Hand-over after the visit to the motorcycle accessory dealer.

They want a left-hand clutch lever for light road motorcycles with a cable clutch. Their riders have hands of all sizes, and ordinary levers snap when the machine falls over. They need an adjustable-reach lever that folds forward in a fall. Expect 2,000 a year.

**It fits the existing bracket (the perch):**
- Bolt shoulder 8.0 mm. The bracket's jaws are 8.0 mm apart and cover 12 mm round the bolt's centre.
- The cable runs parallel to the grip, 32 mm in front of the bolt. It ends in a barrel nipple 8 mm across and 9 mm long, on wire up to 2 mm.
- The front of the grip lies 30 mm behind the bolt's centre.
- The lever takes the starter switch's 4 mm pin.

**Use:**
- The clutch needs 12 mm of cable at every reach setting, and pulls up to 400 N. The rider should feel no more than 120 N, 130 mm outboard of the bolt.
- A panic squeeze of 300 N at the same place must bend nothing for good, and the fold must still move freely.
- Reach is set by a gloved hand without tools: at least 80 mm at the tip, measured square to the grip, in steps of 1 mm or less. Vibration must not shift it.
- From any reach setting the lever folds forward at least 60 degrees, then returns unaided to the same setting. It should not flap on rough roads.

**Limits:**
- The end stays within 230 mm of the bolt at every reach.
- Track-day riders need the usual racing end: a ball at least 16 mm across, which may be flattened to no less than 14 mm, with rounded edges.
- Mass up to 180 g.
- It lives outdoors in rain, mud and road salt.

Processes and suppliers are open.

---

**What the hand, cable and grip demand**

The cable line fixes one arm of the lever at 32 mm and the fingers fix the other at 130 mm. The clutch's 400 N then needs 400 × 32 / 130 = 98 N from the hand. A 300 N squeeze puts 300 × 130 / 32 = 1.2 kN into the cable at rest, and more as the lever turns.

The grip ends the stroke. The closer the lever is set, the less cable it draws, so the shortest reach governs the draw. The longest reach governs the fold, because part of the forward swing is already used up.

**Where the lever folds**

The blade could fold about the perch bolt itself. Then the cable arm and two blade ears would share the 8 mm between the jaws, under 2.7 mm each, with no room for a spring.

I split the lever instead. A base turns on the perch bolt and pulls the cable. A blade folds on its own hinge, 27.4 mm outboard of the bolt and 49.4 mm in front of it. There the base can grow into a fork 25 mm thick, with a 15 mm gap for a 14 mm blade root. The tongue in the perch is thinned to 7.8 mm.

**One stop that also sets the reach**

The blade needs no latch. A spring turns it toward the grip until a push rod in the blade meets the base. Squeezing loads the rod; a knock from behind lifts it off. Moving the rod in or out sets the reach.

A stepped cam is simpler, but eight positions over 80 mm give 11 mm steps. A plain adjusting screw needs a tool. I use a thumbwheel, threaded M6 × 0.75 on the rod and trapped in a window in the blade. The wheel turns and the rod slides, kept from turning by a screw tip in a lengthwise track.

The rod sits 17.5 mm from the hinge. There, 12 mm of travel swings the blade 38 degrees. The 300 N acts about 102 mm from the hinge, so the rod carries up to 300 × 102 / 17.2 = 1.78 kN. A 25 mm arm would cut that to about 1.2 kN, but would need some 17 mm of travel and a taller blade root.

The range takes 16 turns. Eleven dimples in the wheel and a sprung 3 mm ball give 176 clicks. The thread's lead angle is about 2.5 degrees, too shallow for a squeeze to turn the wheel back.

**The rod's hard-worked end**

The rod pushes on a hardened 4 × 4 mm roller, glued into the base with the pocket's floor behind it. The blade swings, so the rod meets this pad at a changing angle. Tilting the pad 20 degrees shares the swing out: the rod leans 24.5 degrees at the shortest reach and 13.6 the other way at the longest. Side load peaks at 1.72 kN × sin 24.5° = 710 N.

A spherical 4 mm nose would see over 6,000 MPa at the contact. The nose is therefore crowned in plan only and bears along a line about 3.3 mm long: 0.418 × √(1,780 × 206,000 / (3.3 × 4)) = 2,200 MPa. That suits a hardened nose. The rod is 420 stainless steel.

**A tight screw and a free fold**

On a plain bolt, tightening would pinch the fork and stop the blade. A flanged bronze bush is pressed into each cheek, and a stainless steel collar runs greased in it, with a sleeve between the two collars. The M6 screw clamps collars and sleeve solid while the blade still turns.

Ball bearings of this size would carry nearly 0.9 kN each in a panic squeeze, about twice their static rating, which may mark the races. Larger ones would leave less wall round them in the cheeks. The bushes take the load at 900 / (8 × 4.6) = 24 MPa, which is light for bronze.

The sleeve is 14.65 ±0.02 mm long in a space of 14.8 mm. The recess floors behind the flanges are 17 ±0.03 mm apart and each flange is 1.1 ±0.02 mm thick, so the blade keeps 0.06 to 0.24 mm of end play. The collars are 0.4 mm longer than the bushes, so the screw's head and nut don't pinch them. The sleeve is pressed through both blade ears, nominally 0.03 mm tight, and the blade clears each cheek by 0.5 mm.

The return spring surrounds the sleeve in a 9 mm slot. It has 6.4 turns of 1.1 mm chrome silicon wire, 8.4 mm high as fitted, and its rate is about 57 N mm per radian. Wire of 1.3 mm leaves room for only 5.4 turns and is already near 1,450 MPa after a fold of 85 degrees, where this lever needs 99. The thinner spring is wound up 75 degrees at the shortest reach. Fully folded it holds 57 × (1.31 + 1.74) = 174 N mm, which puts about 1,420 MPa in the wire.

**Holding the cable and the perch bolt**

The nipple enters an 8.2 mm pocket from below. Its wire passes up a 5 mm slit and swings into a 4 mm slot along the front edge. The slit is narrower than the nipple and lies square to the pull, so the nipple stays in.

A 303 stainless bush, pressed into the base's eye, runs greased on the bolt with 0.05 mm clearance. The base also has a 4 mm hole for the switch pin and a 3.4 mm through hole near the eye.

**Making 2,000 a year**

- **Blade:** 6061, closed-die forged, aged to T6, milled, polished and clear anodised. Milling from plate would cut the grain across the crank and leave every crowned edge to be machined. Forging asks for a flat parting in the middle plane, 6 degrees of draft and stock on the root faces.
- **Base:** 6061-T6, milled from bar from below, from above and on end, then black anodised. The fork's back wall and the cable slot share a 25 mm radius for a disc cutter. The hinge bushes' seats are bored in one pass, and the fitting faces are masked.
- **Wheel, rod, bushes, collars and sleeve:** turned. The wheel is then fluted; the rod has its track and crown milled and its nose hardened.
- **Springs:** coiled and stress relieved.
- **Bought:** hinge screw, lock nut, M4 dog-point screw, ball and roller.

**Assembly**

1. Press the perch bush into the base and glue in the pad. Lay each hinge bush into the fork and draw it outward until its flange seats.
2. Into the blade go the detent spring, ball and greased wheel, then the rod, screwed through the wheel. The dog-point screw follows with thread locker.
3. Place the return spring between the ears and press the sleeve through, with a packing piece holding the ears apart.
4. Slide the blade into the fork, winding up the spring. Push a greased collar into each hinge bush from outside, then fit the hinge screw and lock nut.

**Check against the brief**

- **Perch, bolt and nipple:** met. Clearances are 0.2, 0.05 and 0.2 mm; the thinned tongue clears 13 mm round the bolt.
- **Switch pin:** hole provided, but at 4.0 mm it leaves a 4 mm pin no clearance. It must be opened to suit the pin, then tried on the motorcycle.
- **Hand force, 120 N:** met, 98 N at rest and less as the lever turns.
- **12 mm of cable:** met, 13.3 mm at the shortest reach, where the tip meets the grip after 25.6 degrees. For this the blade's outer part is set 8 degrees forward about the hinge. Without that the tip meets the grip after 19.6 degrees and 10.4 mm, and in the close settings that suit small hands the clutch can drag and push the machine on.
- **300 N without lasting bend:** to be tested. The blade sees about 60 MPa, the base's eye about 65 MPa (lever at rest) besides its press fit, and the rod about 520 MPa at the longest reach, in bar tempered to 800 MPa. The weak spot is the aluminium wall behind the roller, only about 1 to 4 mm thick. Its stress under the rod's 1.78 kN has to be worked out before release, and the wall thickened if it would yield.
- **Fold free after 300 N:** to be tested. Each hinge bush carries nearly 0.9 kN, and the bushes' friction has to be tried against the light return spring.
- **Reach, 80 mm:** met, 147 × (sin 42.0° − sin 3.9°) = 88 mm square to the grip.
- **Steps, 1 mm:** met, 0.61 mm at most.
- **Gloved use and setting held under vibration:** to be tested.
- **Fold, 60 degrees:** met, 99 degrees at the shortest reach, 80 in the middle and 61 at the longest. The stop is a flat in the fork's back wall. Set 14 degrees earlier it would spare the wall, but leave only 47 degrees at the longest reach.
- **Unaided return and no flapping:** to be tested. The spring is light: roughly 0.5 N at the tip starts the fold at the shortest reach, so a hard jolt may lift the blade for a moment. That stays open: if the blade flaps on trial, it needs a stronger spring of thicker wire, and the blade's root, its slot and the fork must be widened to hold it.
- **End within 230 mm:** met, 210 mm at the longest reach.
- **Racing end:** not assured. It is drawn 16.1 mm across and 14.0 mm thick. The thickness has nothing to spare and the width only 0.1 mm, so the tip must be drawn larger before the dies are cut, and gauged after polishing.
- **Mass, 180 g:** about 160 g by estimate; to be weighed.
- **Rain, mud and salt:** to be tested. Nothing is sealed. The hinge has only its grease, and salt can eat at the bare aluminium round the bronze bushes. Seals for the hinge and a sealant in the bushes' seats have still to be chosen.
- **Dies and tooling:** not costed.

design.py (build123d, millimetres) builds the pieces and their assembly, and ends with product, the parts list, where each made piece names the folder of its shop programs. Its other words: bodies: what moves as one, the first standing still; joins: how the copies of a body hold; joints: a tree, each at 0 in the pose drawn; holds_by: the pair that keeps a setting, or hand, or load; flexible: thin and springy; stops: copies that meet at the end of a range; couples: gears, screws, belts and cables; followers: pushed along until they touch; springs: their two ends; order: each copy with the way it comes from, and how far; show: about six seconds of the product at work; stands: false if it is held, hung or bolted down; mounted: what a wall, door or bench holds; hosted: borne by the machine named in part_of; part_of: the larger machine; yearly: how many are made in a year; spec: the ratings, loads, sizes and flows of such a product; aside: pushed off its place meanwhile; tolerances: datums, sizes and fits that matter, by piece.

FILE: design.py
"""Folding, reach-adjustable motorcycle clutch lever."""

from math import atan2, cos, degrees, radians, sin, sqrt, tan

from build123d import *


def polar(length, angle, start=(0, 0)):
    return start[0] + length * cos(radians(angle)), start[1] + length * sin(radians(angle))


# Blade. Its origin and the base's lie on the hinge axis, in the middle plane; the grip lies toward +y.
BLADE_T, BLADE_EDGE_R, BLADE_DRAFT, CROWN_R = 14, 2.5, 6, 25
TIP, TIP_R, TIP_HOLE, TIP_CHAMFER, TIP_ANGLES = (145.7, -21.5), 8.2, 8, 0.5, (64, 202)  # far enough forward for 12 mm of cable at the shortest reach
ROOT_R, ROOT_EDGE_R, LUG_X, LUG_Y, LUG_ROOT_R = 9, 1, 3.8, 24.3, 2.5
KNEE, KNEE_R, RAMP_ANGLE = (23.8, -ROOT_R), 13, 46
TIP_BACK, TIP_NECK = (polar(TIP_R, angle, TIP) for angle in TIP_ANGLES)
BACK_CORNERS = [(polar(49, TIP_ANGLES[0] + 90, TIP_BACK), 500), ((45, 28.6), 30), ((26, LUG_Y), 60)]  # point, radius
ROOT_CORNERS = [((2.8, LUG_Y), 3.5), ((2.8, 12.5), 4), ((-12.5, 12.5), 10), ((-12.5, -14), 11), ((22, -10.5), 14)]  # as forged
FRONT_CORNERS = [((47, 15.5), 24), ((101.9, -0.9), 350), (polar(8.5, TIP_ANGLES[1] - 90, TIP_NECK), 12)]
SLOT_W, SLOT_WALL, SLOT_ANGLE = 9, 7.7, 25  # slant of the spring slot's back wall
WINDOW_X, WINDOW_W, WINDOW_Y = 9.8, 9.5, 6.7
GROOVE_X, GROOVE_PITCH, GROOVE_ANGLE, GROOVE_R, GROOVE_DEPTH = 32.7, 4.25, -83, 1.25, 0.7
GROOVES = [(14.7, 7), (18, 6), (20.2, 4.5), (21, 3.3), (21, 2.2), (20.2, 1.5), (18.9, 1.2)]  # y of the far end, length
SCALLOP, SCALLOP_BENDS, SCALLOP_R = [(11, -13.6), (24.5, -11.9), (42, 5.8), (51, 5)], [15, 15], 4

# Base
BODY_T, TONGUE_T, FORK_T, FORK_GAP = 12, 7.8, 25, 15
PIVOT, EYE_R, EYE_D, EYE_ANGLES = (-27.4, 49.4), 6.8, 11, (11, 195)
HEEL, JAW_TIP, FRONT_R, CHIN, CHIN_R, CORNER_R = (-37.5, 34.3), (-36.3, 9), 44, (-11, -13.8), 4, 1
CHEEK_R, CHEEK_ANGLE, CHEEK_CHAMFER, CHEEK_FRONT = 10, 62, 1.5, 13.3
ANVIL, ANVIL_R, ANVIL_ROOT_X, ANVIL_ROOT_R = (-1.3, 22.8), 1, -3, 5.5  # the face opposite the rod
PAD_ARM, PAD_ANGLE, PAD_D, PAD_L, PAD_HOLE = 18, 20, 4, 4, 4.05  # hard thrust pad, square to the rod at that fold of the blade
LEDGE, LEDGE_ANGLE, LEDGE_Z, LEDGE_R = (-3.6, 23.5), 30, 2.8, 5.2  # wall round the pad
LEDGE_CHAMFER, LEDGE_RUN, LEDGE_OFF = 1.5, 9, 0.3  # its chamfer is a V-groove that runs just off the edge
BOSS_FRONT, BOSS_CORNER, BOSS_BACK, BOSS_RADII, BOSS_EDGE_R, COVE_R = 11.8, (-10.6, 6.3), 6, [1, 3, 2], 2, 4
STEP, STEP_R = [(-38, 17), (-34.5, 27.3), (-14, 42.8)], 10
NOTCH, NOTCH_R, NOTCH_START, NOTCH_ARC, FINGER, SHELF_Z = (-10.4, 25.6), 7.3, 138, 148, (-16.7, 41), -2
PEG, PEG_D = (-29.9, 39.8), 3.4
SWITCH, SWITCH_D, SWITCH_ANGLE, SWITCH_Z, SWITCH_DEPTH = polar(NOTCH_R, 163, NOTCH), 4, 173, 2, 6  # hole for the starter switch's pin
THROAT, THROAT_R, FOLD = (15.5, -2), 25, 95  # back wall of the fork, and the angle of the flat on it that ends the fold
NIPPLE, NIPPLE_D, NIPPLE_Z = (-23, 17.7), 8.2, 4.5  # pocket for the cable's 8 x 9 barrel nipple
SLIT_W, CABLE_SLOT_W, CABLE_SLOT = 5, 4, (-42.3, 3.5)  # the slot has the throat's radius, and clears the wire at full stroke
LIP_R, LIP_ARC, LIP_END_R = 2, 18, 2
BUSH_D, BUSH_BORE, BUSH_CHAMFER = 11.03, 8.05, 0.3  # pressed in flush; it turns, greased, on the 8 mm shoulder of the perch's bolt
STROKE = 35  # 17 mm of cable; at short reach the grip comes first, after 29 degrees as drawn and 25.6 (13 mm) at the least

# Hinge
HINGE_D, HINGE_HOLE = 6, 10  # hole for the sleeve
BEARING_D, BEARING_BORE, BEARING_L, BEARING_CHAMFER = 13.03, 8.06, 4.6, 0.2  # flanged bush, pressed into each cheek
COLLAR_D, COLLAR_BORE, COLLAR_L = 8, 6.05, 5  # longer than the bush, so that the screw's head and nut clear it
FLANGE_D, FLANGE_T, RECESS_D, RECESS_Z = 15, 1.1, 15.3, 8.5  # each bush's flange seats in a recess inside the fork
SEAT_D, SEAT_CHAMFER = 13, 0.3  # bored through both cheeks in one pass
SLEEVE_D, SLEEVE_BORE, SLEEVE_CHAMFER, SLEEVE_PLAY = 10.03, 6.05, 0.3, 0.15  # pressed through both ears; it turns between the bushes' flanges
RECESS_LIMIT, SLEEVE_LIMIT, FLANGE_LIMIT = 0.03, 0.02, 0.02  # plus or minus, from one recess's floor to the other, on the sleeve's length and on each flange
SCREW_L, SHANK_L, HEAD_D, HEAD_H, NUT_AF, NUT_H = 35, 23, 10.5, 3.3, 10, 7  # length, plain shank and nut
WIRE, COIL_R, COIL_PITCH, COIL_TURNS = 1.1, 6.5, 1.15, 6
BASE_LEG_AT, BLADE_LEG_AT = 163, 29  # where the legs leave the coil

# Reach adjuster
ROD_Y, ROD_D, ROD_PITCH, ROD_IN, ROD_OUT = 17.5, 6, 0.75, 1.5, 10.5  # M6 x 0.75
NOSE_X, NOSE_R, NOSE_D, NOSE_L = -1, 4, 4.6, 4.5  # the nose is crowned in plan only, and bears on the pad along a line
ROD_L, LAND_END, TAIL_D, POINT_ANGLE = 39, 11.5, 3, 118  # a plain land runs in the lug, and the tail seats in the drill's point
ROD_BORE, ROD_DRILL = 6.2, 6
TRACK_W, TRACK_DEPTH, TRACK_CHAMFER, TRACK_SPARE = 2.6, 1.4, 0.5, 0.5  # the tail seats before the track ends
KEY_X, KEY_D, KEY_L, DOG_D, DOG_L = 24, 4, 5, 2.5, 1.2  # retaining screw, ISO 4028 M4x5
WHEEL_D, WHEEL_W, WHEEL_CHAMFER = 21, 9.3, 1
RELIEF_D, RELIEF_L = 6.2, 3.3  # room in the wheel for the rod's land
WAIST_R, WAIST_DEPTH, FLUTES, FLUTE_R, FLUTE_DEPTH = 2, 1.2, 10, 2, 1.6
DIMPLES, DIMPLE_D, DETENT_R, DETENT_ANGLE = 11, 2.6, 6.5, 215
BALL_D, POCKET_D, POCKET_DEPTH, DETENT_OD, DETENT_WIRE = 3, 3.1, 9, 2.9, 0.4

# Worked out from the sizes above
GROOVE_STARTS = [((GROOVE_X + k * GROOVE_PITCH, y), length) for k, (y, length) in enumerate(GROOVES)]
CHEEK_START = polar(CHEEK_R, -CHEEK_ANGLE)
WRAP = 360 * COIL_TURNS + BASE_LEG_AT - BLADE_LEG_AT
COIL_H = COIL_PITCH * WRAP / 360
LEG_LEAN = radians(BLADE_LEG_AT - SLOT_ANGLE)
BLADE_LEG = (SLOT_WALL - (COIL_R + WIRE / 2) * cos(LEG_LEAN)) / sin(LEG_LEAN)
STOP_LEAN = radians(270 - FOLD - BASE_LEG_AT)  # between the base's leg and the flat that ends the fold, on which it bears
BASE_LEG = (ROOT_R - (COIL_R + WIRE / 2) * cos(STOP_LEAN)) / sin(STOP_LEAN)
BLADE_LEG_TIP = polar(BLADE_LEG, BLADE_LEG_AT - 90, polar(COIL_R, BLADE_LEG_AT))
BASE_LEG_TIP = polar(BASE_LEG, BASE_LEG_AT + 90, polar(COIL_R, BASE_LEG_AT))
BEARING_Z = RECESS_Z - FLANGE_T
SLEEVE_L = 2 * BEARING_Z - SLEEVE_PLAY
HEAD_Z = SLEEVE_L / 2 + COLLAR_L  # the screw clamps the collars onto the sleeve
PAD_X = Vector(NOSE_X + NOSE_R, ROD_Y).rotate(Axis.Z, PAD_ANGLE).X - NOSE_R
PAD_FLOOR = Rot(Z=-PAD_ANGLE) * Plane.YZ.location * Pos(PAD_ARM, 0, PAD_X - PAD_L)
ROD_TRAVEL = ROD_IN + ROD_OUT
POINT_SLOPE = tan(radians(90 - POINT_ANGLE / 2))
TAIL_L = (ROD_D - TAIL_D) / 2 * POINT_SLOPE
ROD_BORE_END = NOSE_X + ROD_IN + ROD_L - (ROD_DRILL - TAIL_D) / 2 * POINT_SLOPE
TRACK_L = ROD_TRAVEL + DOG_D + TRACK_SPARE
TRACK_AT = KEY_X + DOG_D / 2 - NOSE_X + ROD_OUT - TRACK_L / 2
WHEEL_X = WINDOW_X + WINDOW_W - WHEEL_W - 0.05
WHEEL_IN, WHEEL_OUT = -360 * ROD_IN / ROD_PITCH, 360 * ROD_OUT / ROD_PITCH
FLUTE_AT = WHEEL_D / 2 + FLUTE_R - FLUTE_DEPTH
DETENT = polar(DETENT_R, DETENT_ANGLE, (ROD_Y, 0))
BALL_X = WHEEL_X + WHEEL_W - DIMPLE_D / 2 + BALL_D / sqrt(2)
POCKET_END = WINDOW_X + WINDOW_W + POCKET_DEPTH
DETENT_L = POCKET_END - BALL_X - BALL_D / 2
MID = SCREW_L - HEAD_Z
ON_END, HANGING = (Align.CENTER, Align.CENTER, Align.MIN), (Align.CENTER, Align.CENTER, Align.MAX)


def forged_body(thickness=BLADE_T):
    """The blade as the dies form it: drafted from the middle plane, with crowned sides and round edges."""
    points, radii = zip(*BACK_CORNERS, *ROOT_CORNERS, *FRONT_CORNERS)
    with BuildPart() as body:
        with BuildSketch():
            with BuildLine():
                FilletPolyline(TIP_BACK, *points, TIP_NECK, radius=radii)
                ThreePointArc(TIP_NECK, polar(TIP_R, 0, TIP), TIP_BACK)
            make_face()
        extrude(amount=thickness / 2)
        draft(body.faces().sort_by(Axis.Z)[1:-1], Plane.XY, BLADE_DRAFT)
        mirror(about=Plane.XY)
        fillet(body.edges().filter_by_position(Axis.Z, -0.01, 0.01), CROWN_R)
        fillet(body.edges().filter_by(lambda edge: abs(edge.center().Z) > thickness / 2 - 0.01), BLADE_EDGE_R)
    return body.part


def root_outline():
    """What stays when the root is milled: it is bounded by the lug's face, the hub and the front edge up to the knee."""
    with BuildSketch() as keep:
        with BuildLine():
            edge = FilletPolyline((0, -ROOT_R), KNEE, polar(18, RAMP_ANGLE, KNEE), radius=KNEE_R)
            Polyline(edge @ 1, (80, -40), (170, -40), (170, 40), (LUG_X, 40), (LUG_X, 0), (0, 0), edge @ 0)
        make_face()
        Circle(ROOT_R)
        fillet(keep.vertices().sort_by_distance((LUG_X, ROOT_R))[0], LUG_ROOT_R)
    return keep.sketch


def scallop_path():
    with BuildLine() as path:
        FilletPolyline(*SCALLOP, radius=SCALLOP_BENDS)
    return path.wire()


def make_blade():
    with BuildPart() as blade:
        extrude(root_outline(), BLADE_T / 2, both=True)
        fillet(blade.edges().filter_by(Plane.XY), ROOT_EDGE_R)
        add(forged_body(), mode=Mode.INTERSECT)
        path = scallop_path()
        with BuildSketch(Plane(path @ 0, z_dir=path % 0)):
            Circle(SCALLOP_R)
        sweep(path=path, mode=Mode.SUBTRACT)
        with Locations(Rot(Z=SLOT_ANGLE) * Pos(SLOT_WALL, 0)):
            Box(30, 40, SLOT_W, align=(Align.MAX, Align.CENTER, Align.CENTER), mode=Mode.SUBTRACT)
        with Locations((WINDOW_X, WINDOW_Y)):
            Box(WINDOW_W, 30, 2 * BLADE_T, align=(Align.MIN, Align.MIN, Align.CENTER), mode=Mode.SUBTRACT)
        for start, length in GROOVE_STARTS:
            groove = Plane((*start, BLADE_T / 2 + GROOVE_R - GROOVE_DEPTH), x_dir=polar(1, GROOVE_ANGLE), z_dir=(0, 0, 1))
            with BuildSketch(groove):
                SlotCenterPoint((length / 2, 0), (length, 0), 2 * GROOVE_R)
                split(bisect_by=Plane.XZ)
            revolve(axis=Axis(groove.origin, groove.x_dir), mode=Mode.SUBTRACT)
        Hole(HINGE_HOLE / 2)
        with Locations(Pos(*TIP, BLADE_T / 2), Pos(*TIP, -BLADE_T / 2) * Rot(X=180)):
            CounterSinkHole(TIP_HOLE / 2, TIP_HOLE / 2 + TIP_CHAMFER, BLADE_T, 90)
        with Locations(Plane.YZ * Pos(ROD_Y, 0)):
            Cylinder(ROD_BORE / 2, ROD_BORE_END, align=ON_END, mode=Mode.SUBTRACT)
        with Locations(Plane.YZ * Pos(ROD_Y, 0, ROD_BORE_END)):
            Cone(ROD_DRILL / 2, 0, ROD_DRILL / 2 * POINT_SLOPE, align=ON_END, mode=Mode.SUBTRACT)
        with Locations(Plane.YZ * Pos(*DETENT)):  # the ball's pocket is drilled through the lug
            Cylinder(POCKET_D / 2, POCKET_END, align=ON_END, mode=Mode.SUBTRACT)
        with Locations((KEY_X, ROD_Y)):
            Cylinder(KEY_D / 2, BLADE_T / 2, align=HANGING, mode=Mode.SUBTRACT)
    return blade.part


def base_outline():
    eye_right, eye_left = (polar(EYE_R, angle, PIVOT) for angle in EYE_ANGLES)
    cheek_end, corner = polar(CHEEK_R, CHEEK_ANGLE), polar(CHEEK_FRONT, -CHEEK_ANGLE - 90, CHEEK_START)
    anvil_root = polar((cheek_end[0] - ANVIL_ROOT_X) / sin(radians(CHEEK_ANGLE)), CHEEK_ANGLE + 90, cheek_end)
    with BuildSketch() as plan:
        with BuildLine():
            eye = ThreePointArc(eye_right, polar(EYE_R, 90, PIVOT), eye_left)
            TangentArc(eye_left, HEEL, tangent=eye % 1)
            Line(HEEL, JAW_TIP)
            RadiusArc(JAW_TIP, CHIN, FRONT_R)
            Polyline(CHIN, corner, CHEEK_START)
            ThreePointArc(CHEEK_START, (CHEEK_R, 0), cheek_end)
            Polyline(cheek_end, anvil_root, ANVIL)
            TangentArc(eye_right, ANVIL, tangent=-(eye % 0))
        make_face()
        for point, radius in (CHIN, CHIN_R), (corner, CORNER_R), (anvil_root, ANVIL_ROOT_R), (ANVIL, ANVIL_R):
            fillet(plan.vertices().sort_by_distance(point)[0], radius)
    return plan.sketch


def boss_outline():
    """The flat round each bearing, from which the cheek slopes away at 45 degrees."""
    radius = CHEEK_R - CHEEK_CHAMFER
    front, back = polar(radius, -CHEEK_ANGLE), polar(radius, CHEEK_ANGLE)
    with BuildSketch() as plan:
        with BuildLine():
            corners = polar(BOSS_FRONT, -CHEEK_ANGLE - 90, front), BOSS_CORNER, polar(BOSS_BACK, CHEEK_ANGLE + 90, back)
            FilletPolyline(front, *corners, back, radius=BOSS_RADII)
            ThreePointArc(back, (radius, 0), front)
        make_face()
    return plan.sketch


def tongue_outline():
    """Where the base is thinned to go into the perch."""
    with BuildSketch() as plan:
        with BuildLine():
            FilletPolyline(*STEP, radius=STEP_R)
            Polyline(STEP[-1], (STEP[-1][0], 60), (-45, 60), (-45, STEP[0][1]), STEP[0])
        make_face()
    return plan.sketch


def notch_outline():
    with BuildSketch() as plan:
        with BuildLine():
            bay = CenterArc(NOTCH, NOTCH_R, NOTCH_START, NOTCH_ARC)
            Polyline(bay @ 1, bay @ 1 + (bay % 1) * 15, (10, FINGER[1]), FINGER, bay @ 0)
        make_face()
    return plan.sketch


def shelf_outline():
    """The deep part of the notch, behind the ledge that holds the thrust pad."""
    with BuildSketch() as plan:
        add(notch_outline())
        split(bisect_by=Plane(LEDGE, z_dir=polar(1, LEDGE_ANGLE + 90)))
        fillet(plan.vertices().sort_by(Axis.Y)[0], LEDGE_R)
    return plan.sketch


def lip_arc():
    """The front edge's centre, and the angles between which the cable jaws are rounded."""
    x, y, _ = RadiusArc(JAW_TIP, CHIN, FRONT_R).arc_center
    tip = degrees(atan2(JAW_TIP[1] - y, JAW_TIP[0] - x))
    return (x, y), tip + 5, tip - LIP_ARC


def make_base():
    centre, first, last = lip_arc()
    lip_end, rise = polar(FRONT_R - LIP_END_R, last, centre), (FORK_T - BODY_T) / 2
    with BuildPart() as base:
        Box(130, 130, BODY_T / 2, align=ON_END)
        with BuildSketch(Plane.XY.offset(BODY_T / 2)):
            offset(boss_outline(), rise)
        extrude(amount=rise, taper=45)
        fillet(base.faces().filter_by(Plane.XY).sort_by(Axis.Z)[1].inner_wires()[0].edges(), COVE_R)
        fillet(base.faces().sort_by(Axis.Z)[-1].edges(), BOSS_EDGE_R)
        extrude(base_outline(), FORK_T, dir=(0, 0, 1), mode=Mode.INTERSECT)
        extrude(Pos(Z=TONGUE_T / 2) * tongue_outline(), FORK_T, dir=(0, 0, 1), mode=Mode.SUBTRACT)
        with BuildSketch(Plane((*lip_end, BODY_T / 2 - LIP_R), x_dir=polar(1, last), z_dir=polar(1, last - 90)), mode=Mode.PRIVATE) as lip:
            Rectangle(LIP_END_R + LIP_R, LIP_R, align=Align.MIN)
            with Locations((LIP_END_R + LIP_R, 0)):
                Circle(LIP_R, mode=Mode.SUBTRACT)
        revolve(lip.sketch.face(), Axis(centre, (0, 0, 1)), first - last, mode=Mode.SUBTRACT)
        revolve(lip.sketch.face(), Axis(lip_end, (0, 0, -1)), 90, mode=Mode.SUBTRACT)
        with Locations((0, 0, FORK_T / 2)):
            CounterSinkHole(SEAT_D / 2, SEAT_D / 2 + SEAT_CHAMFER, FORK_T, 90)
        mirror(about=Plane.XY)  # the underside repeats the top
        for z, outline in (LEDGE_Z, notch_outline()), (SHELF_Z, shelf_outline()):
            extrude(Pos(Z=z) * outline, FORK_T, dir=(0, 0, 1), mode=Mode.SUBTRACT)
        with BuildSketch(Plane((*polar(LEDGE_OFF, LEDGE_ANGLE + 90, LEDGE), LEDGE_Z), x_dir=polar(1, LEDGE_ANGLE), z_dir=(0, 0, -1))):
            SlotCenterToCenter(LEDGE_RUN, 2 * (LEDGE_CHAMFER + LEDGE_OFF))
        extrude(amount=LEDGE_CHAMFER + LEDGE_OFF / 2, taper=45, mode=Mode.SUBTRACT)
        for place, diameter in (PIVOT, EYE_D), (PEG, PEG_D):
            with Locations(place):
                Hole(diameter / 2)
        with Locations(THROAT):
            Cylinder(THROAT_R, FORK_GAP, mode=Mode.SUBTRACT)
        Cylinder(RECESS_D / 2, 2 * RECESS_Z, mode=Mode.SUBTRACT)
        with Locations(Rot(Z=-FOLD) * Pos(0, -ROOT_R)):
            Box(THROAT_R, ROOT_R, FORK_GAP, align=(Align.MIN, Align.MIN, Align.CENTER), mode=Mode.SUBTRACT)
        with Locations(PAD_FLOOR):
            Cylinder(PAD_HOLE / 2, 2 * PAD_L, align=ON_END, mode=Mode.SUBTRACT)
        with Locations(CABLE_SLOT):
            Cylinder(THROAT_R, CABLE_SLOT_W, mode=Mode.SUBTRACT)
        with Locations((*NIPPLE, NIPPLE_Z)):
            Cylinder(NIPPLE_D / 2, BODY_T, align=HANGING, mode=Mode.SUBTRACT)
        with Locations(NIPPLE):
            Box(SLIT_W, 25, BODY_T, align=(Align.CENTER, Align.MAX, Align.MAX), mode=Mode.SUBTRACT)
        with Locations(Plane((*SWITCH, SWITCH_Z), z_dir=polar(1, SWITCH_ANGLE))):
            Cylinder(SWITCH_D / 2, 2 * SWITCH_DEPTH, mode=Mode.SUBTRACT)
    return base.part


def make_thumbwheel():
    with BuildPart() as wheel:
        Cylinder(WHEEL_D / 2, WHEEL_W, align=ON_END)
        chamfer(wheel.edges().filter_by(GeomType.CIRCLE), WHEEL_CHAMFER)
        with Locations((0, 0, WHEEL_W / 2)):
            Torus(WHEEL_D / 2 + WAIST_R - WAIST_DEPTH, WAIST_R, mode=Mode.SUBTRACT)
        with PolarLocations(FLUTE_AT, FLUTES):
            Hole(FLUTE_R)
        with Locations((0, 0, WHEEL_W - DIMPLE_D / 2)), PolarLocations(DETENT_R, DIMPLES):
            Cone(0, DIMPLE_D, DIMPLE_D, align=ON_END, mode=Mode.SUBTRACT)
        Hole(ROD_D / 2)
        Cylinder(RELIEF_D / 2, RELIEF_L, align=ON_END, mode=Mode.SUBTRACT)
    return wheel.part


def make_push_rod():
    with BuildPart() as rod:
        with BuildSketch(Plane.XZ):
            Polygon((0, 0), (NOSE_D / 2, 0), (ROD_D / 2, NOSE_L), (ROD_D / 2, ROD_L - TAIL_L), (TAIL_D / 2, ROD_L), (0, ROD_L), align=None)
        revolve(axis=Axis.Z)
        with BuildSketch(Plane.XZ):
            SlotCenterPoint((0, ROD_L), (0, NOSE_R), 2 * NOSE_R)
        extrude(amount=ROD_D, both=True, mode=Mode.INTERSECT)
        with BuildSketch(Plane((0, TRACK_DEPTH - ROD_D / 2, TRACK_AT), x_dir=(0, 0, 1), z_dir=(0, -1, 0))):
            SlotOverall(TRACK_L, TRACK_W)
        extrude(amount=ROD_D, mode=Mode.SUBTRACT)
        with BuildSketch(Plane((0, -ROD_D / 2, TRACK_AT), x_dir=(0, 0, 1), z_dir=(0, 1, 0))):
            SlotOverall(TRACK_L + 2 * TRACK_CHAMFER, TRACK_W + 2 * TRACK_CHAMFER)
        extrude(amount=2 * TRACK_CHAMFER, taper=45, mode=Mode.SUBTRACT)
    return rod.part

def ring(outside, bore, length, edge=0):
    with BuildPart() as part:
        Cylinder(outside / 2, length, align=ON_END)
        Hole(bore / 2)
        if edge:
            chamfer(part.edges().filter_by(GeomType.CIRCLE), edge)
    return part.part


def make_perch_bush():
    return ring(BUSH_D, BUSH_BORE, TONGUE_T, BUSH_CHAMFER)


def make_spring_sleeve():
    return ring(SLEEVE_D, SLEEVE_BORE, SLEEVE_L, SLEEVE_CHAMFER)


def make_detent_spring():
    return ring(DETENT_OD, DETENT_OD - 2 * DETENT_WIRE, DETENT_L)

def make_return_spring():
    """The lower leg bears on the back wall of the blade's slot, the upper on that of the fork."""
    with BuildPart() as spring:
        coil = Rot(Z=BLADE_LEG_AT) * Edge.make_helix(COIL_PITCH, COIL_H, COIL_R, center=(0, 0, -COIL_H / 2))
        with BuildSketch(Plane(coil @ 0, z_dir=coil % 0)):
            Circle(WIRE / 2)
        sweep(path=coil, is_frenet=True)
        lower, upper = spring.faces().filter_by(GeomType.PLANE).sort_by(Axis.Z)
        extrude(lower, BLADE_LEG, dir=polar(1, BLADE_LEG_AT - 90))
        extrude(upper, BASE_LEG, dir=polar(1, BASE_LEG_AT + 90))
    return spring.part


def make_hinge_collar():
    return ring(COLLAR_D, COLLAR_BORE, COLLAR_L)


def make_hinge_bush():
    with BuildPart() as bush:
        add(ring(BEARING_D, BEARING_BORE, BEARING_L, BEARING_CHAMFER))
        add(ring(FLANGE_D, BEARING_BORE, FLANGE_T))
    return bush.part


def make_hinge_screw():
    with BuildPart() as screw:
        with BuildSketch(Plane.XZ):
            with BuildLine():
                dome = RadiusArc((HEAD_D / 2, 0.5), (2.5, HEAD_H), -6)
                Polyline(dome @ 1, (0, HEAD_H), (0, -SCREW_L), (HINGE_D / 2, -SCREW_L), (HINGE_D / 2, 0), (HEAD_D / 2, 0), dome @ 0)
            make_face()
        revolve(axis=Axis.Z)
        chamfer(screw.edges().sort_by(Axis.Z)[0], 0.6)
        with BuildSketch(Plane.XY.offset(HEAD_H)):
            RegularPolygon(2, 6, major_radius=False)
        extrude(amount=-2.2, mode=Mode.SUBTRACT)
    return screw.part


def make_lock_nut():
    with BuildPart() as nut:
        with BuildSketch():
            RegularPolygon(NUT_AF / 2, 6, major_radius=False)
        extrude(amount=5.2)
        Cone(NUT_AF / 2, NUT_AF / 2 + NUT_H, NUT_H, align=ON_END, mode=Mode.INTERSECT)
        Cylinder(4.7, NUT_H, align=ON_END)
        fillet(nut.edges().sort_by(Axis.Z)[-1], 0.7)
        Hole(HINGE_D / 2)
    return nut.part


def make_retaining_screw():
    with BuildPart() as screw:
        Cylinder(KEY_D / 2, KEY_L - DOG_L, align=ON_END)
        Cylinder(DOG_D / 2, KEY_L, align=ON_END)
        with BuildSketch():
            RegularPolygon(1, 6, major_radius=False)
        extrude(amount=1.5, mode=Mode.SUBTRACT)
    return screw.part


def make_thrust_pad():
    with BuildPart() as pad:
        Cylinder(PAD_D / 2, PAD_L, align=ON_END)
        fillet(pad.edges().filter_by(GeomType.CIRCLE), 0.2)
    return pad.part


def make_detent_ball():
    with BuildPart() as ball:
        Sphere(BALL_D / 2)
    return ball.part


if __name__ == "__main__":
    lever = Pos(Z=MID)
    along_x = lever * Plane.YZ.location
    cheeks = [lever, lever * Rot(X=180)]
    assembly = Compound(children=[
        lever * make_base(),  # Base-1
        lever * PAD_FLOOR * make_thrust_pad(),  # Thrust pad-1
        lever * Pos(*PIVOT, -TONGUE_T / 2) * make_perch_bush(),  # Perch bush-1
        *[cheek * Pos(Z=BEARING_Z) * make_hinge_bush() for cheek in cheeks],  # Hinge bush
        *[cheek * Pos(Z=SLEEVE_L / 2) * make_hinge_collar() for cheek in cheeks],  # Hinge collar
        lever * make_blade(),  # Blade-1
        lever * Pos(Z=-SLEEVE_L / 2) * make_spring_sleeve(),  # Spring sleeve-1
        lever * make_return_spring(),  # Return spring-1
        lever * Pos(Z=HEAD_Z) * make_hinge_screw(),  # Hinge screw-1
        lever * Pos(Z=-HEAD_Z) * Rot(180, 0, CHEEK_ANGLE - 90) * make_lock_nut(),  # Lock nut-1
        along_x * Pos(ROD_Y, 0, WHEEL_X) * Rot(Z=DETENT_ANGLE + 360 / DIMPLES) * make_thumbwheel(),  # Thumbwheel-1
        along_x * Pos(ROD_Y, 0, NOSE_X) * make_push_rod(),  # Push rod-1
        lever * Pos(KEY_X, ROD_Y, -BLADE_T / 2) * make_retaining_screw(),  # Retaining screw-1
        along_x * Pos(*DETENT, BALL_X) * make_detent_ball(),  # Detent ball-1
        along_x * Pos(*DETENT, POCKET_END - DETENT_L) * make_detent_spring(),  # Detent spring-1
    ])

ALLOY, STAINLESS, HARD_STAINLESS = "aluminium 6061-T6", "stainless steel 303", "stainless steel 420"
SPRING_STEEL = "spring steel"  # oil tempered chrome silicon wire, EN 10270-2 FDSiCr
POCKET = [DETENT[0], MID + DETENT[1]]
RECESS_FLOOR_R, SLEEVE_FACE_R = (RECESS_D + SEAT_D) / 4, (SLEEVE_D + SLEEVE_BORE) / 4
product = {
    "name": "Folding adjustable clutch lever",
    "yearly": 2000,
    "pieces": {
        "Blade": {"folder": "blade", "material": ALLOY, "finish": "polished aluminium"},
        "Base": {"folder": "base", "material": ALLOY, "finish": "black anodised"},
        "Thumbwheel": {"folder": "thumbwheel", "material": ALLOY, "finish": "black anodised",
                       "threads": [{"male": False, "d": ROD_D, "pitch": ROD_PITCH, "from": [0, 0, RELIEF_L], "to": [0, 0, WHEEL_W]}]},
        "Push rod": {"folder": "push_rod", "material": HARD_STAINLESS, "finish": "stainless steel",  # bar bought tempered to 800 MPa
                     "threads": [{"male": True, "d": ROD_D, "pitch": ROD_PITCH, "from": [0, 0, LAND_END], "to": [0, 0, ROD_L]}]},
        "Perch bush": {"folder": "perch_bush", "material": STAINLESS, "finish": "stainless steel"},
        "Spring sleeve": {"folder": "spring_sleeve", "material": STAINLESS, "finish": "stainless steel"},
        "Return spring": {"folder": "return_spring", "material": SPRING_STEEL, "finish": "zinc steel", "flexible": True},
        "Detent spring": {"folder": "detent_spring", "material": "stainless steel 304", "finish": "stainless steel"},
        "Hinge bush": {"folder": "hinge_bush", "material": "bronze CuSn8"},
        "Hinge collar": {"folder": "hinge_collar", "material": STAINLESS, "finish": "stainless steel"},
        "Hinge screw": {"bought": f"part-threaded button head socket screw M6x{SCREW_L}, class 10.9", "material": "bolt steel 23MnB4", "finish": "zinc steel",  # tightened to 3.5 N m
                        "threads": [{"male": True, "d": HINGE_D, "pitch": 1, "from": [0, 0, -SHANK_L], "to": [0, 0, -SCREW_L]}]},
        "Lock nut": {"bought": "ISO7040 M6", "finish": "zinc steel"},
        "Retaining screw": {"bought": "ISO 4028 dog point set screw M4x5", "material": "stainless steel 304",
                            "threads": [{"male": True, "d": KEY_D, "pitch": 0.7, "from": [0, 0, 0], "to": [0, 0, KEY_L - DOG_L]}]},
        "Detent ball": {"bought": f"BALL {BALL_D}", "material": HARD_STAINLESS},
        "Thrust pad": {"bought": f"hardened cylindrical roller DIN 5402 {PAD_D} x {PAD_L}", "material": HARD_STAINLESS, "finish": "stainless steel"},
    },
    "bodies": {
        "perch": ["Perch bush-1"],
        "base": ["Base-1", "Thrust pad-1", "Hinge bush-1", "Hinge bush-2"],
        "blade": ["Blade-1", "Hinge collar-1", "Hinge collar-2", "Spring sleeve-1", "Return spring-1",
                  "Hinge screw-1", "Lock nut-1", "Retaining screw-1", "Detent spring-1"],
        "wheel": ["Thumbwheel-1"],
        "rod": ["Push rod-1"],
        "ball": ["Detent ball-1"],
    },
    "joins": [
        *[[copy, "Base-1", "press"] for copy in ("Perch bush-1", "Hinge bush-1", "Hinge bush-2")],
        ["Spring sleeve-1", "Blade-1", "press"],
        ["Thrust pad-1", "Base-1", "glue"],  # the pocket's floor takes the thrust
        ["Retaining screw-1", "Blade-1", "glue"],  # screwed in flush with thread locker
    ],
    "tolerances": {  # at their limits the press fits stay tight, in holes finished to H7, and the sleeve still turns between the bushes
        "Base": {"datums": [[SEAT_D / 2, 0, RECESS_Z + 1], [PIVOT[0] + EYE_D / 2, PIVOT[1], 0], [RECESS_FLOOR_R, 0, -RECESS_Z]],
                 "features": [{"at": [RECESS_FLOOR_R, 0, RECESS_Z], "place": RECESS_LIMIT}]},
        "Spring sleeve": {"features": [{"at": [SLEEVE_D / 2, 0, SLEEVE_L / 2], "size": "js7"},
                                       {"at": [SLEEVE_FACE_R, 0, SLEEVE_L], "place": SLEEVE_LIMIT}]},
        "Perch bush": {"features": [{"at": [BUSH_D / 2, 0, TONGUE_T / 2], "size": "js7"}]},
        "Hinge bush": {"features": [{"at": [BEARING_D / 2, 0, BEARING_L / 2], "size": "js7"},
                                    {"at": [(FLANGE_D + BEARING_D) / 4, 0, FLANGE_T], "place": FLANGE_LIMIT}]},
    },
    "joints": [
        {"name": "pull", "type": "hinge", "on": "perch", "moves": "base", "at": [*PIVOT, MID], "axis": [0, 0, 1], "range": [0, STROKE],
         "hosted": True, "holds_by": "hand"},  # the motorcycle's cable returns it, and its perch and grip end the stroke
        {"name": "fold", "type": "hinge", "on": "base", "moves": "blade", "at": [0, 0, MID], "axis": [0, 0, -1], "range": [-4.5, FOLD]},  # lowest with the rod right in
        {"name": "reach", "type": "hinge", "on": "blade", "moves": "wheel", "at": [WHEEL_X, ROD_Y, MID], "axis": [1, 0, 0],
         "range": [WHEEL_IN, WHEEL_OUT], "holds_by": ["Detent ball-1", "Thumbwheel-1"]},
        {"name": "rod", "type": "slide", "on": "blade", "moves": "rod", "at": [WHEEL_X, ROD_Y, MID], "axis": [-1, 0, 0], "range": [-ROD_IN, ROD_OUT]},
        {"name": "click", "type": "slide", "on": "blade", "moves": "ball", "at": [BALL_X, *POCKET], "axis": [1, 0, 0], "range": [0, 0.7]},
    ],
    "couples": [{"follows": "rod", "drive": "reach", "ratio": ROD_PITCH / 360, "between": ["Push rod-1", "Thumbwheel-1"]}],
    "followers": [
        {"joint": "fold", "between": ["Push rod-1", "Thrust pad-1"], "toward": -1},
        {"joint": "click", "between": ["Detent ball-1", "Thumbwheel-1"], "toward": -1},
    ],
    "stops": [
        {"joint": "fold", "at": FOLD, "between": ["Blade-1", "Base-1"]},
        {"joint": "rod", "at": -ROD_IN, "between": ["Push rod-1", "Blade-1"]},
        {"joint": "rod", "at": ROD_OUT, "between": ["Push rod-1", "Retaining screw-1"]},
    ],
    "springs": [
        {"copy": "Return spring-1", "from": ["blade", [*BLADE_LEG_TIP, MID - COIL_H / 2]], "to": ["base", [*BASE_LEG_TIP, MID + COIL_H / 2]]},
        {"copy": "Detent spring-1", "from": ["blade", [POCKET_END, *POCKET]], "to": ["ball", [POCKET_END - DETENT_L, *POCKET]]},
    ],
    "order": [
        {"put": ["Base-1"]},
        {"put": ["Perch bush-1"], "from": [0, 0, 1], "travel": 15},
        {"put": ["Thrust pad-1"], "from": [*polar(1, -PAD_ANGLE), 0], "travel": 20},
        # each hinge bush is laid into the fork and drawn outward, until the flange seats
        *[{"put": [f"Hinge bush-{k}"], "path": [[0, 0, z], [25, 0, 0]]} for k, z in ((1, -6), (2, 6))],
        {"group": "blade", "steps": [
            {"put": ["Blade-1"]},
            {"put": ["Detent spring-1"], "from": [-1, 0, 0], "travel": 40},
            {"put": ["Detent ball-1"], "from": [-1, 0, 0], "travel": 35},
            {"put": ["Thumbwheel-1"], "from": [0, 1, 0], "travel": 25, "aside": {"Detent ball-1": [0.8, 0, 0]}},
            {"put": ["Push rod-1"], "from": [-1, 0, 0], "travel": 40},  # greased, and drawn in by turning the wheel
            {"put": ["Retaining screw-1"], "from": [0, 0, -1], "travel": 10},
            {"put": ["Return spring-1"], "from": [-1, -1, 0], "travel": 30},
            {"put": ["Spring sleeve-1"], "from": [0, 0, 1], "travel": 20},  # pressed to a stop, with a packing piece between the ears
        ]},
        {"put": ["@blade"], "from": [1, 0, 0], "travel": 30},  # this winds up the return spring
        {"put": ["Hinge collar-1"], "from": [0, 0, 1], "travel": 10},
        {"put": ["Hinge collar-2"], "from": [0, 0, -1], "travel": 10},
        {"put": ["Hinge screw-1"], "from": [0, 0, 1], "travel": 40},
        {"put": ["Lock nut-1"], "from": [0, 0, -1], "travel": 10},
    ],
    "show": [
        {"move": {"pull": 22}, "seconds": 0.9},
        {"move": {"pull": 0}, "seconds": 0.6},
        {"move": {"reach": WHEEL_OUT}, "seconds": 1.5},
        {"move": {"reach": WHEEL_IN}, "seconds": 1.6},
        {"move": {"reach": 0}, "seconds": 0.4},
        {"move": {"fold": 75}, "seconds": 0.9},
        {"move": {"fold": 0}, "seconds": 0.5},
    ],
    "stands": False,
    "mounted": ["Perch bush-1"],
    "part_of": "motorcycle",
    "spec": {
        "work": [{"drive": "reach", "by": "finger", "out": "rod", "travel": ROD_TRAVEL}],
        "loads": [{"on": "Blade-1", "newtons": 300, "way": [0, 1, 0], "at": [102, -1, MID]}],
    },
}
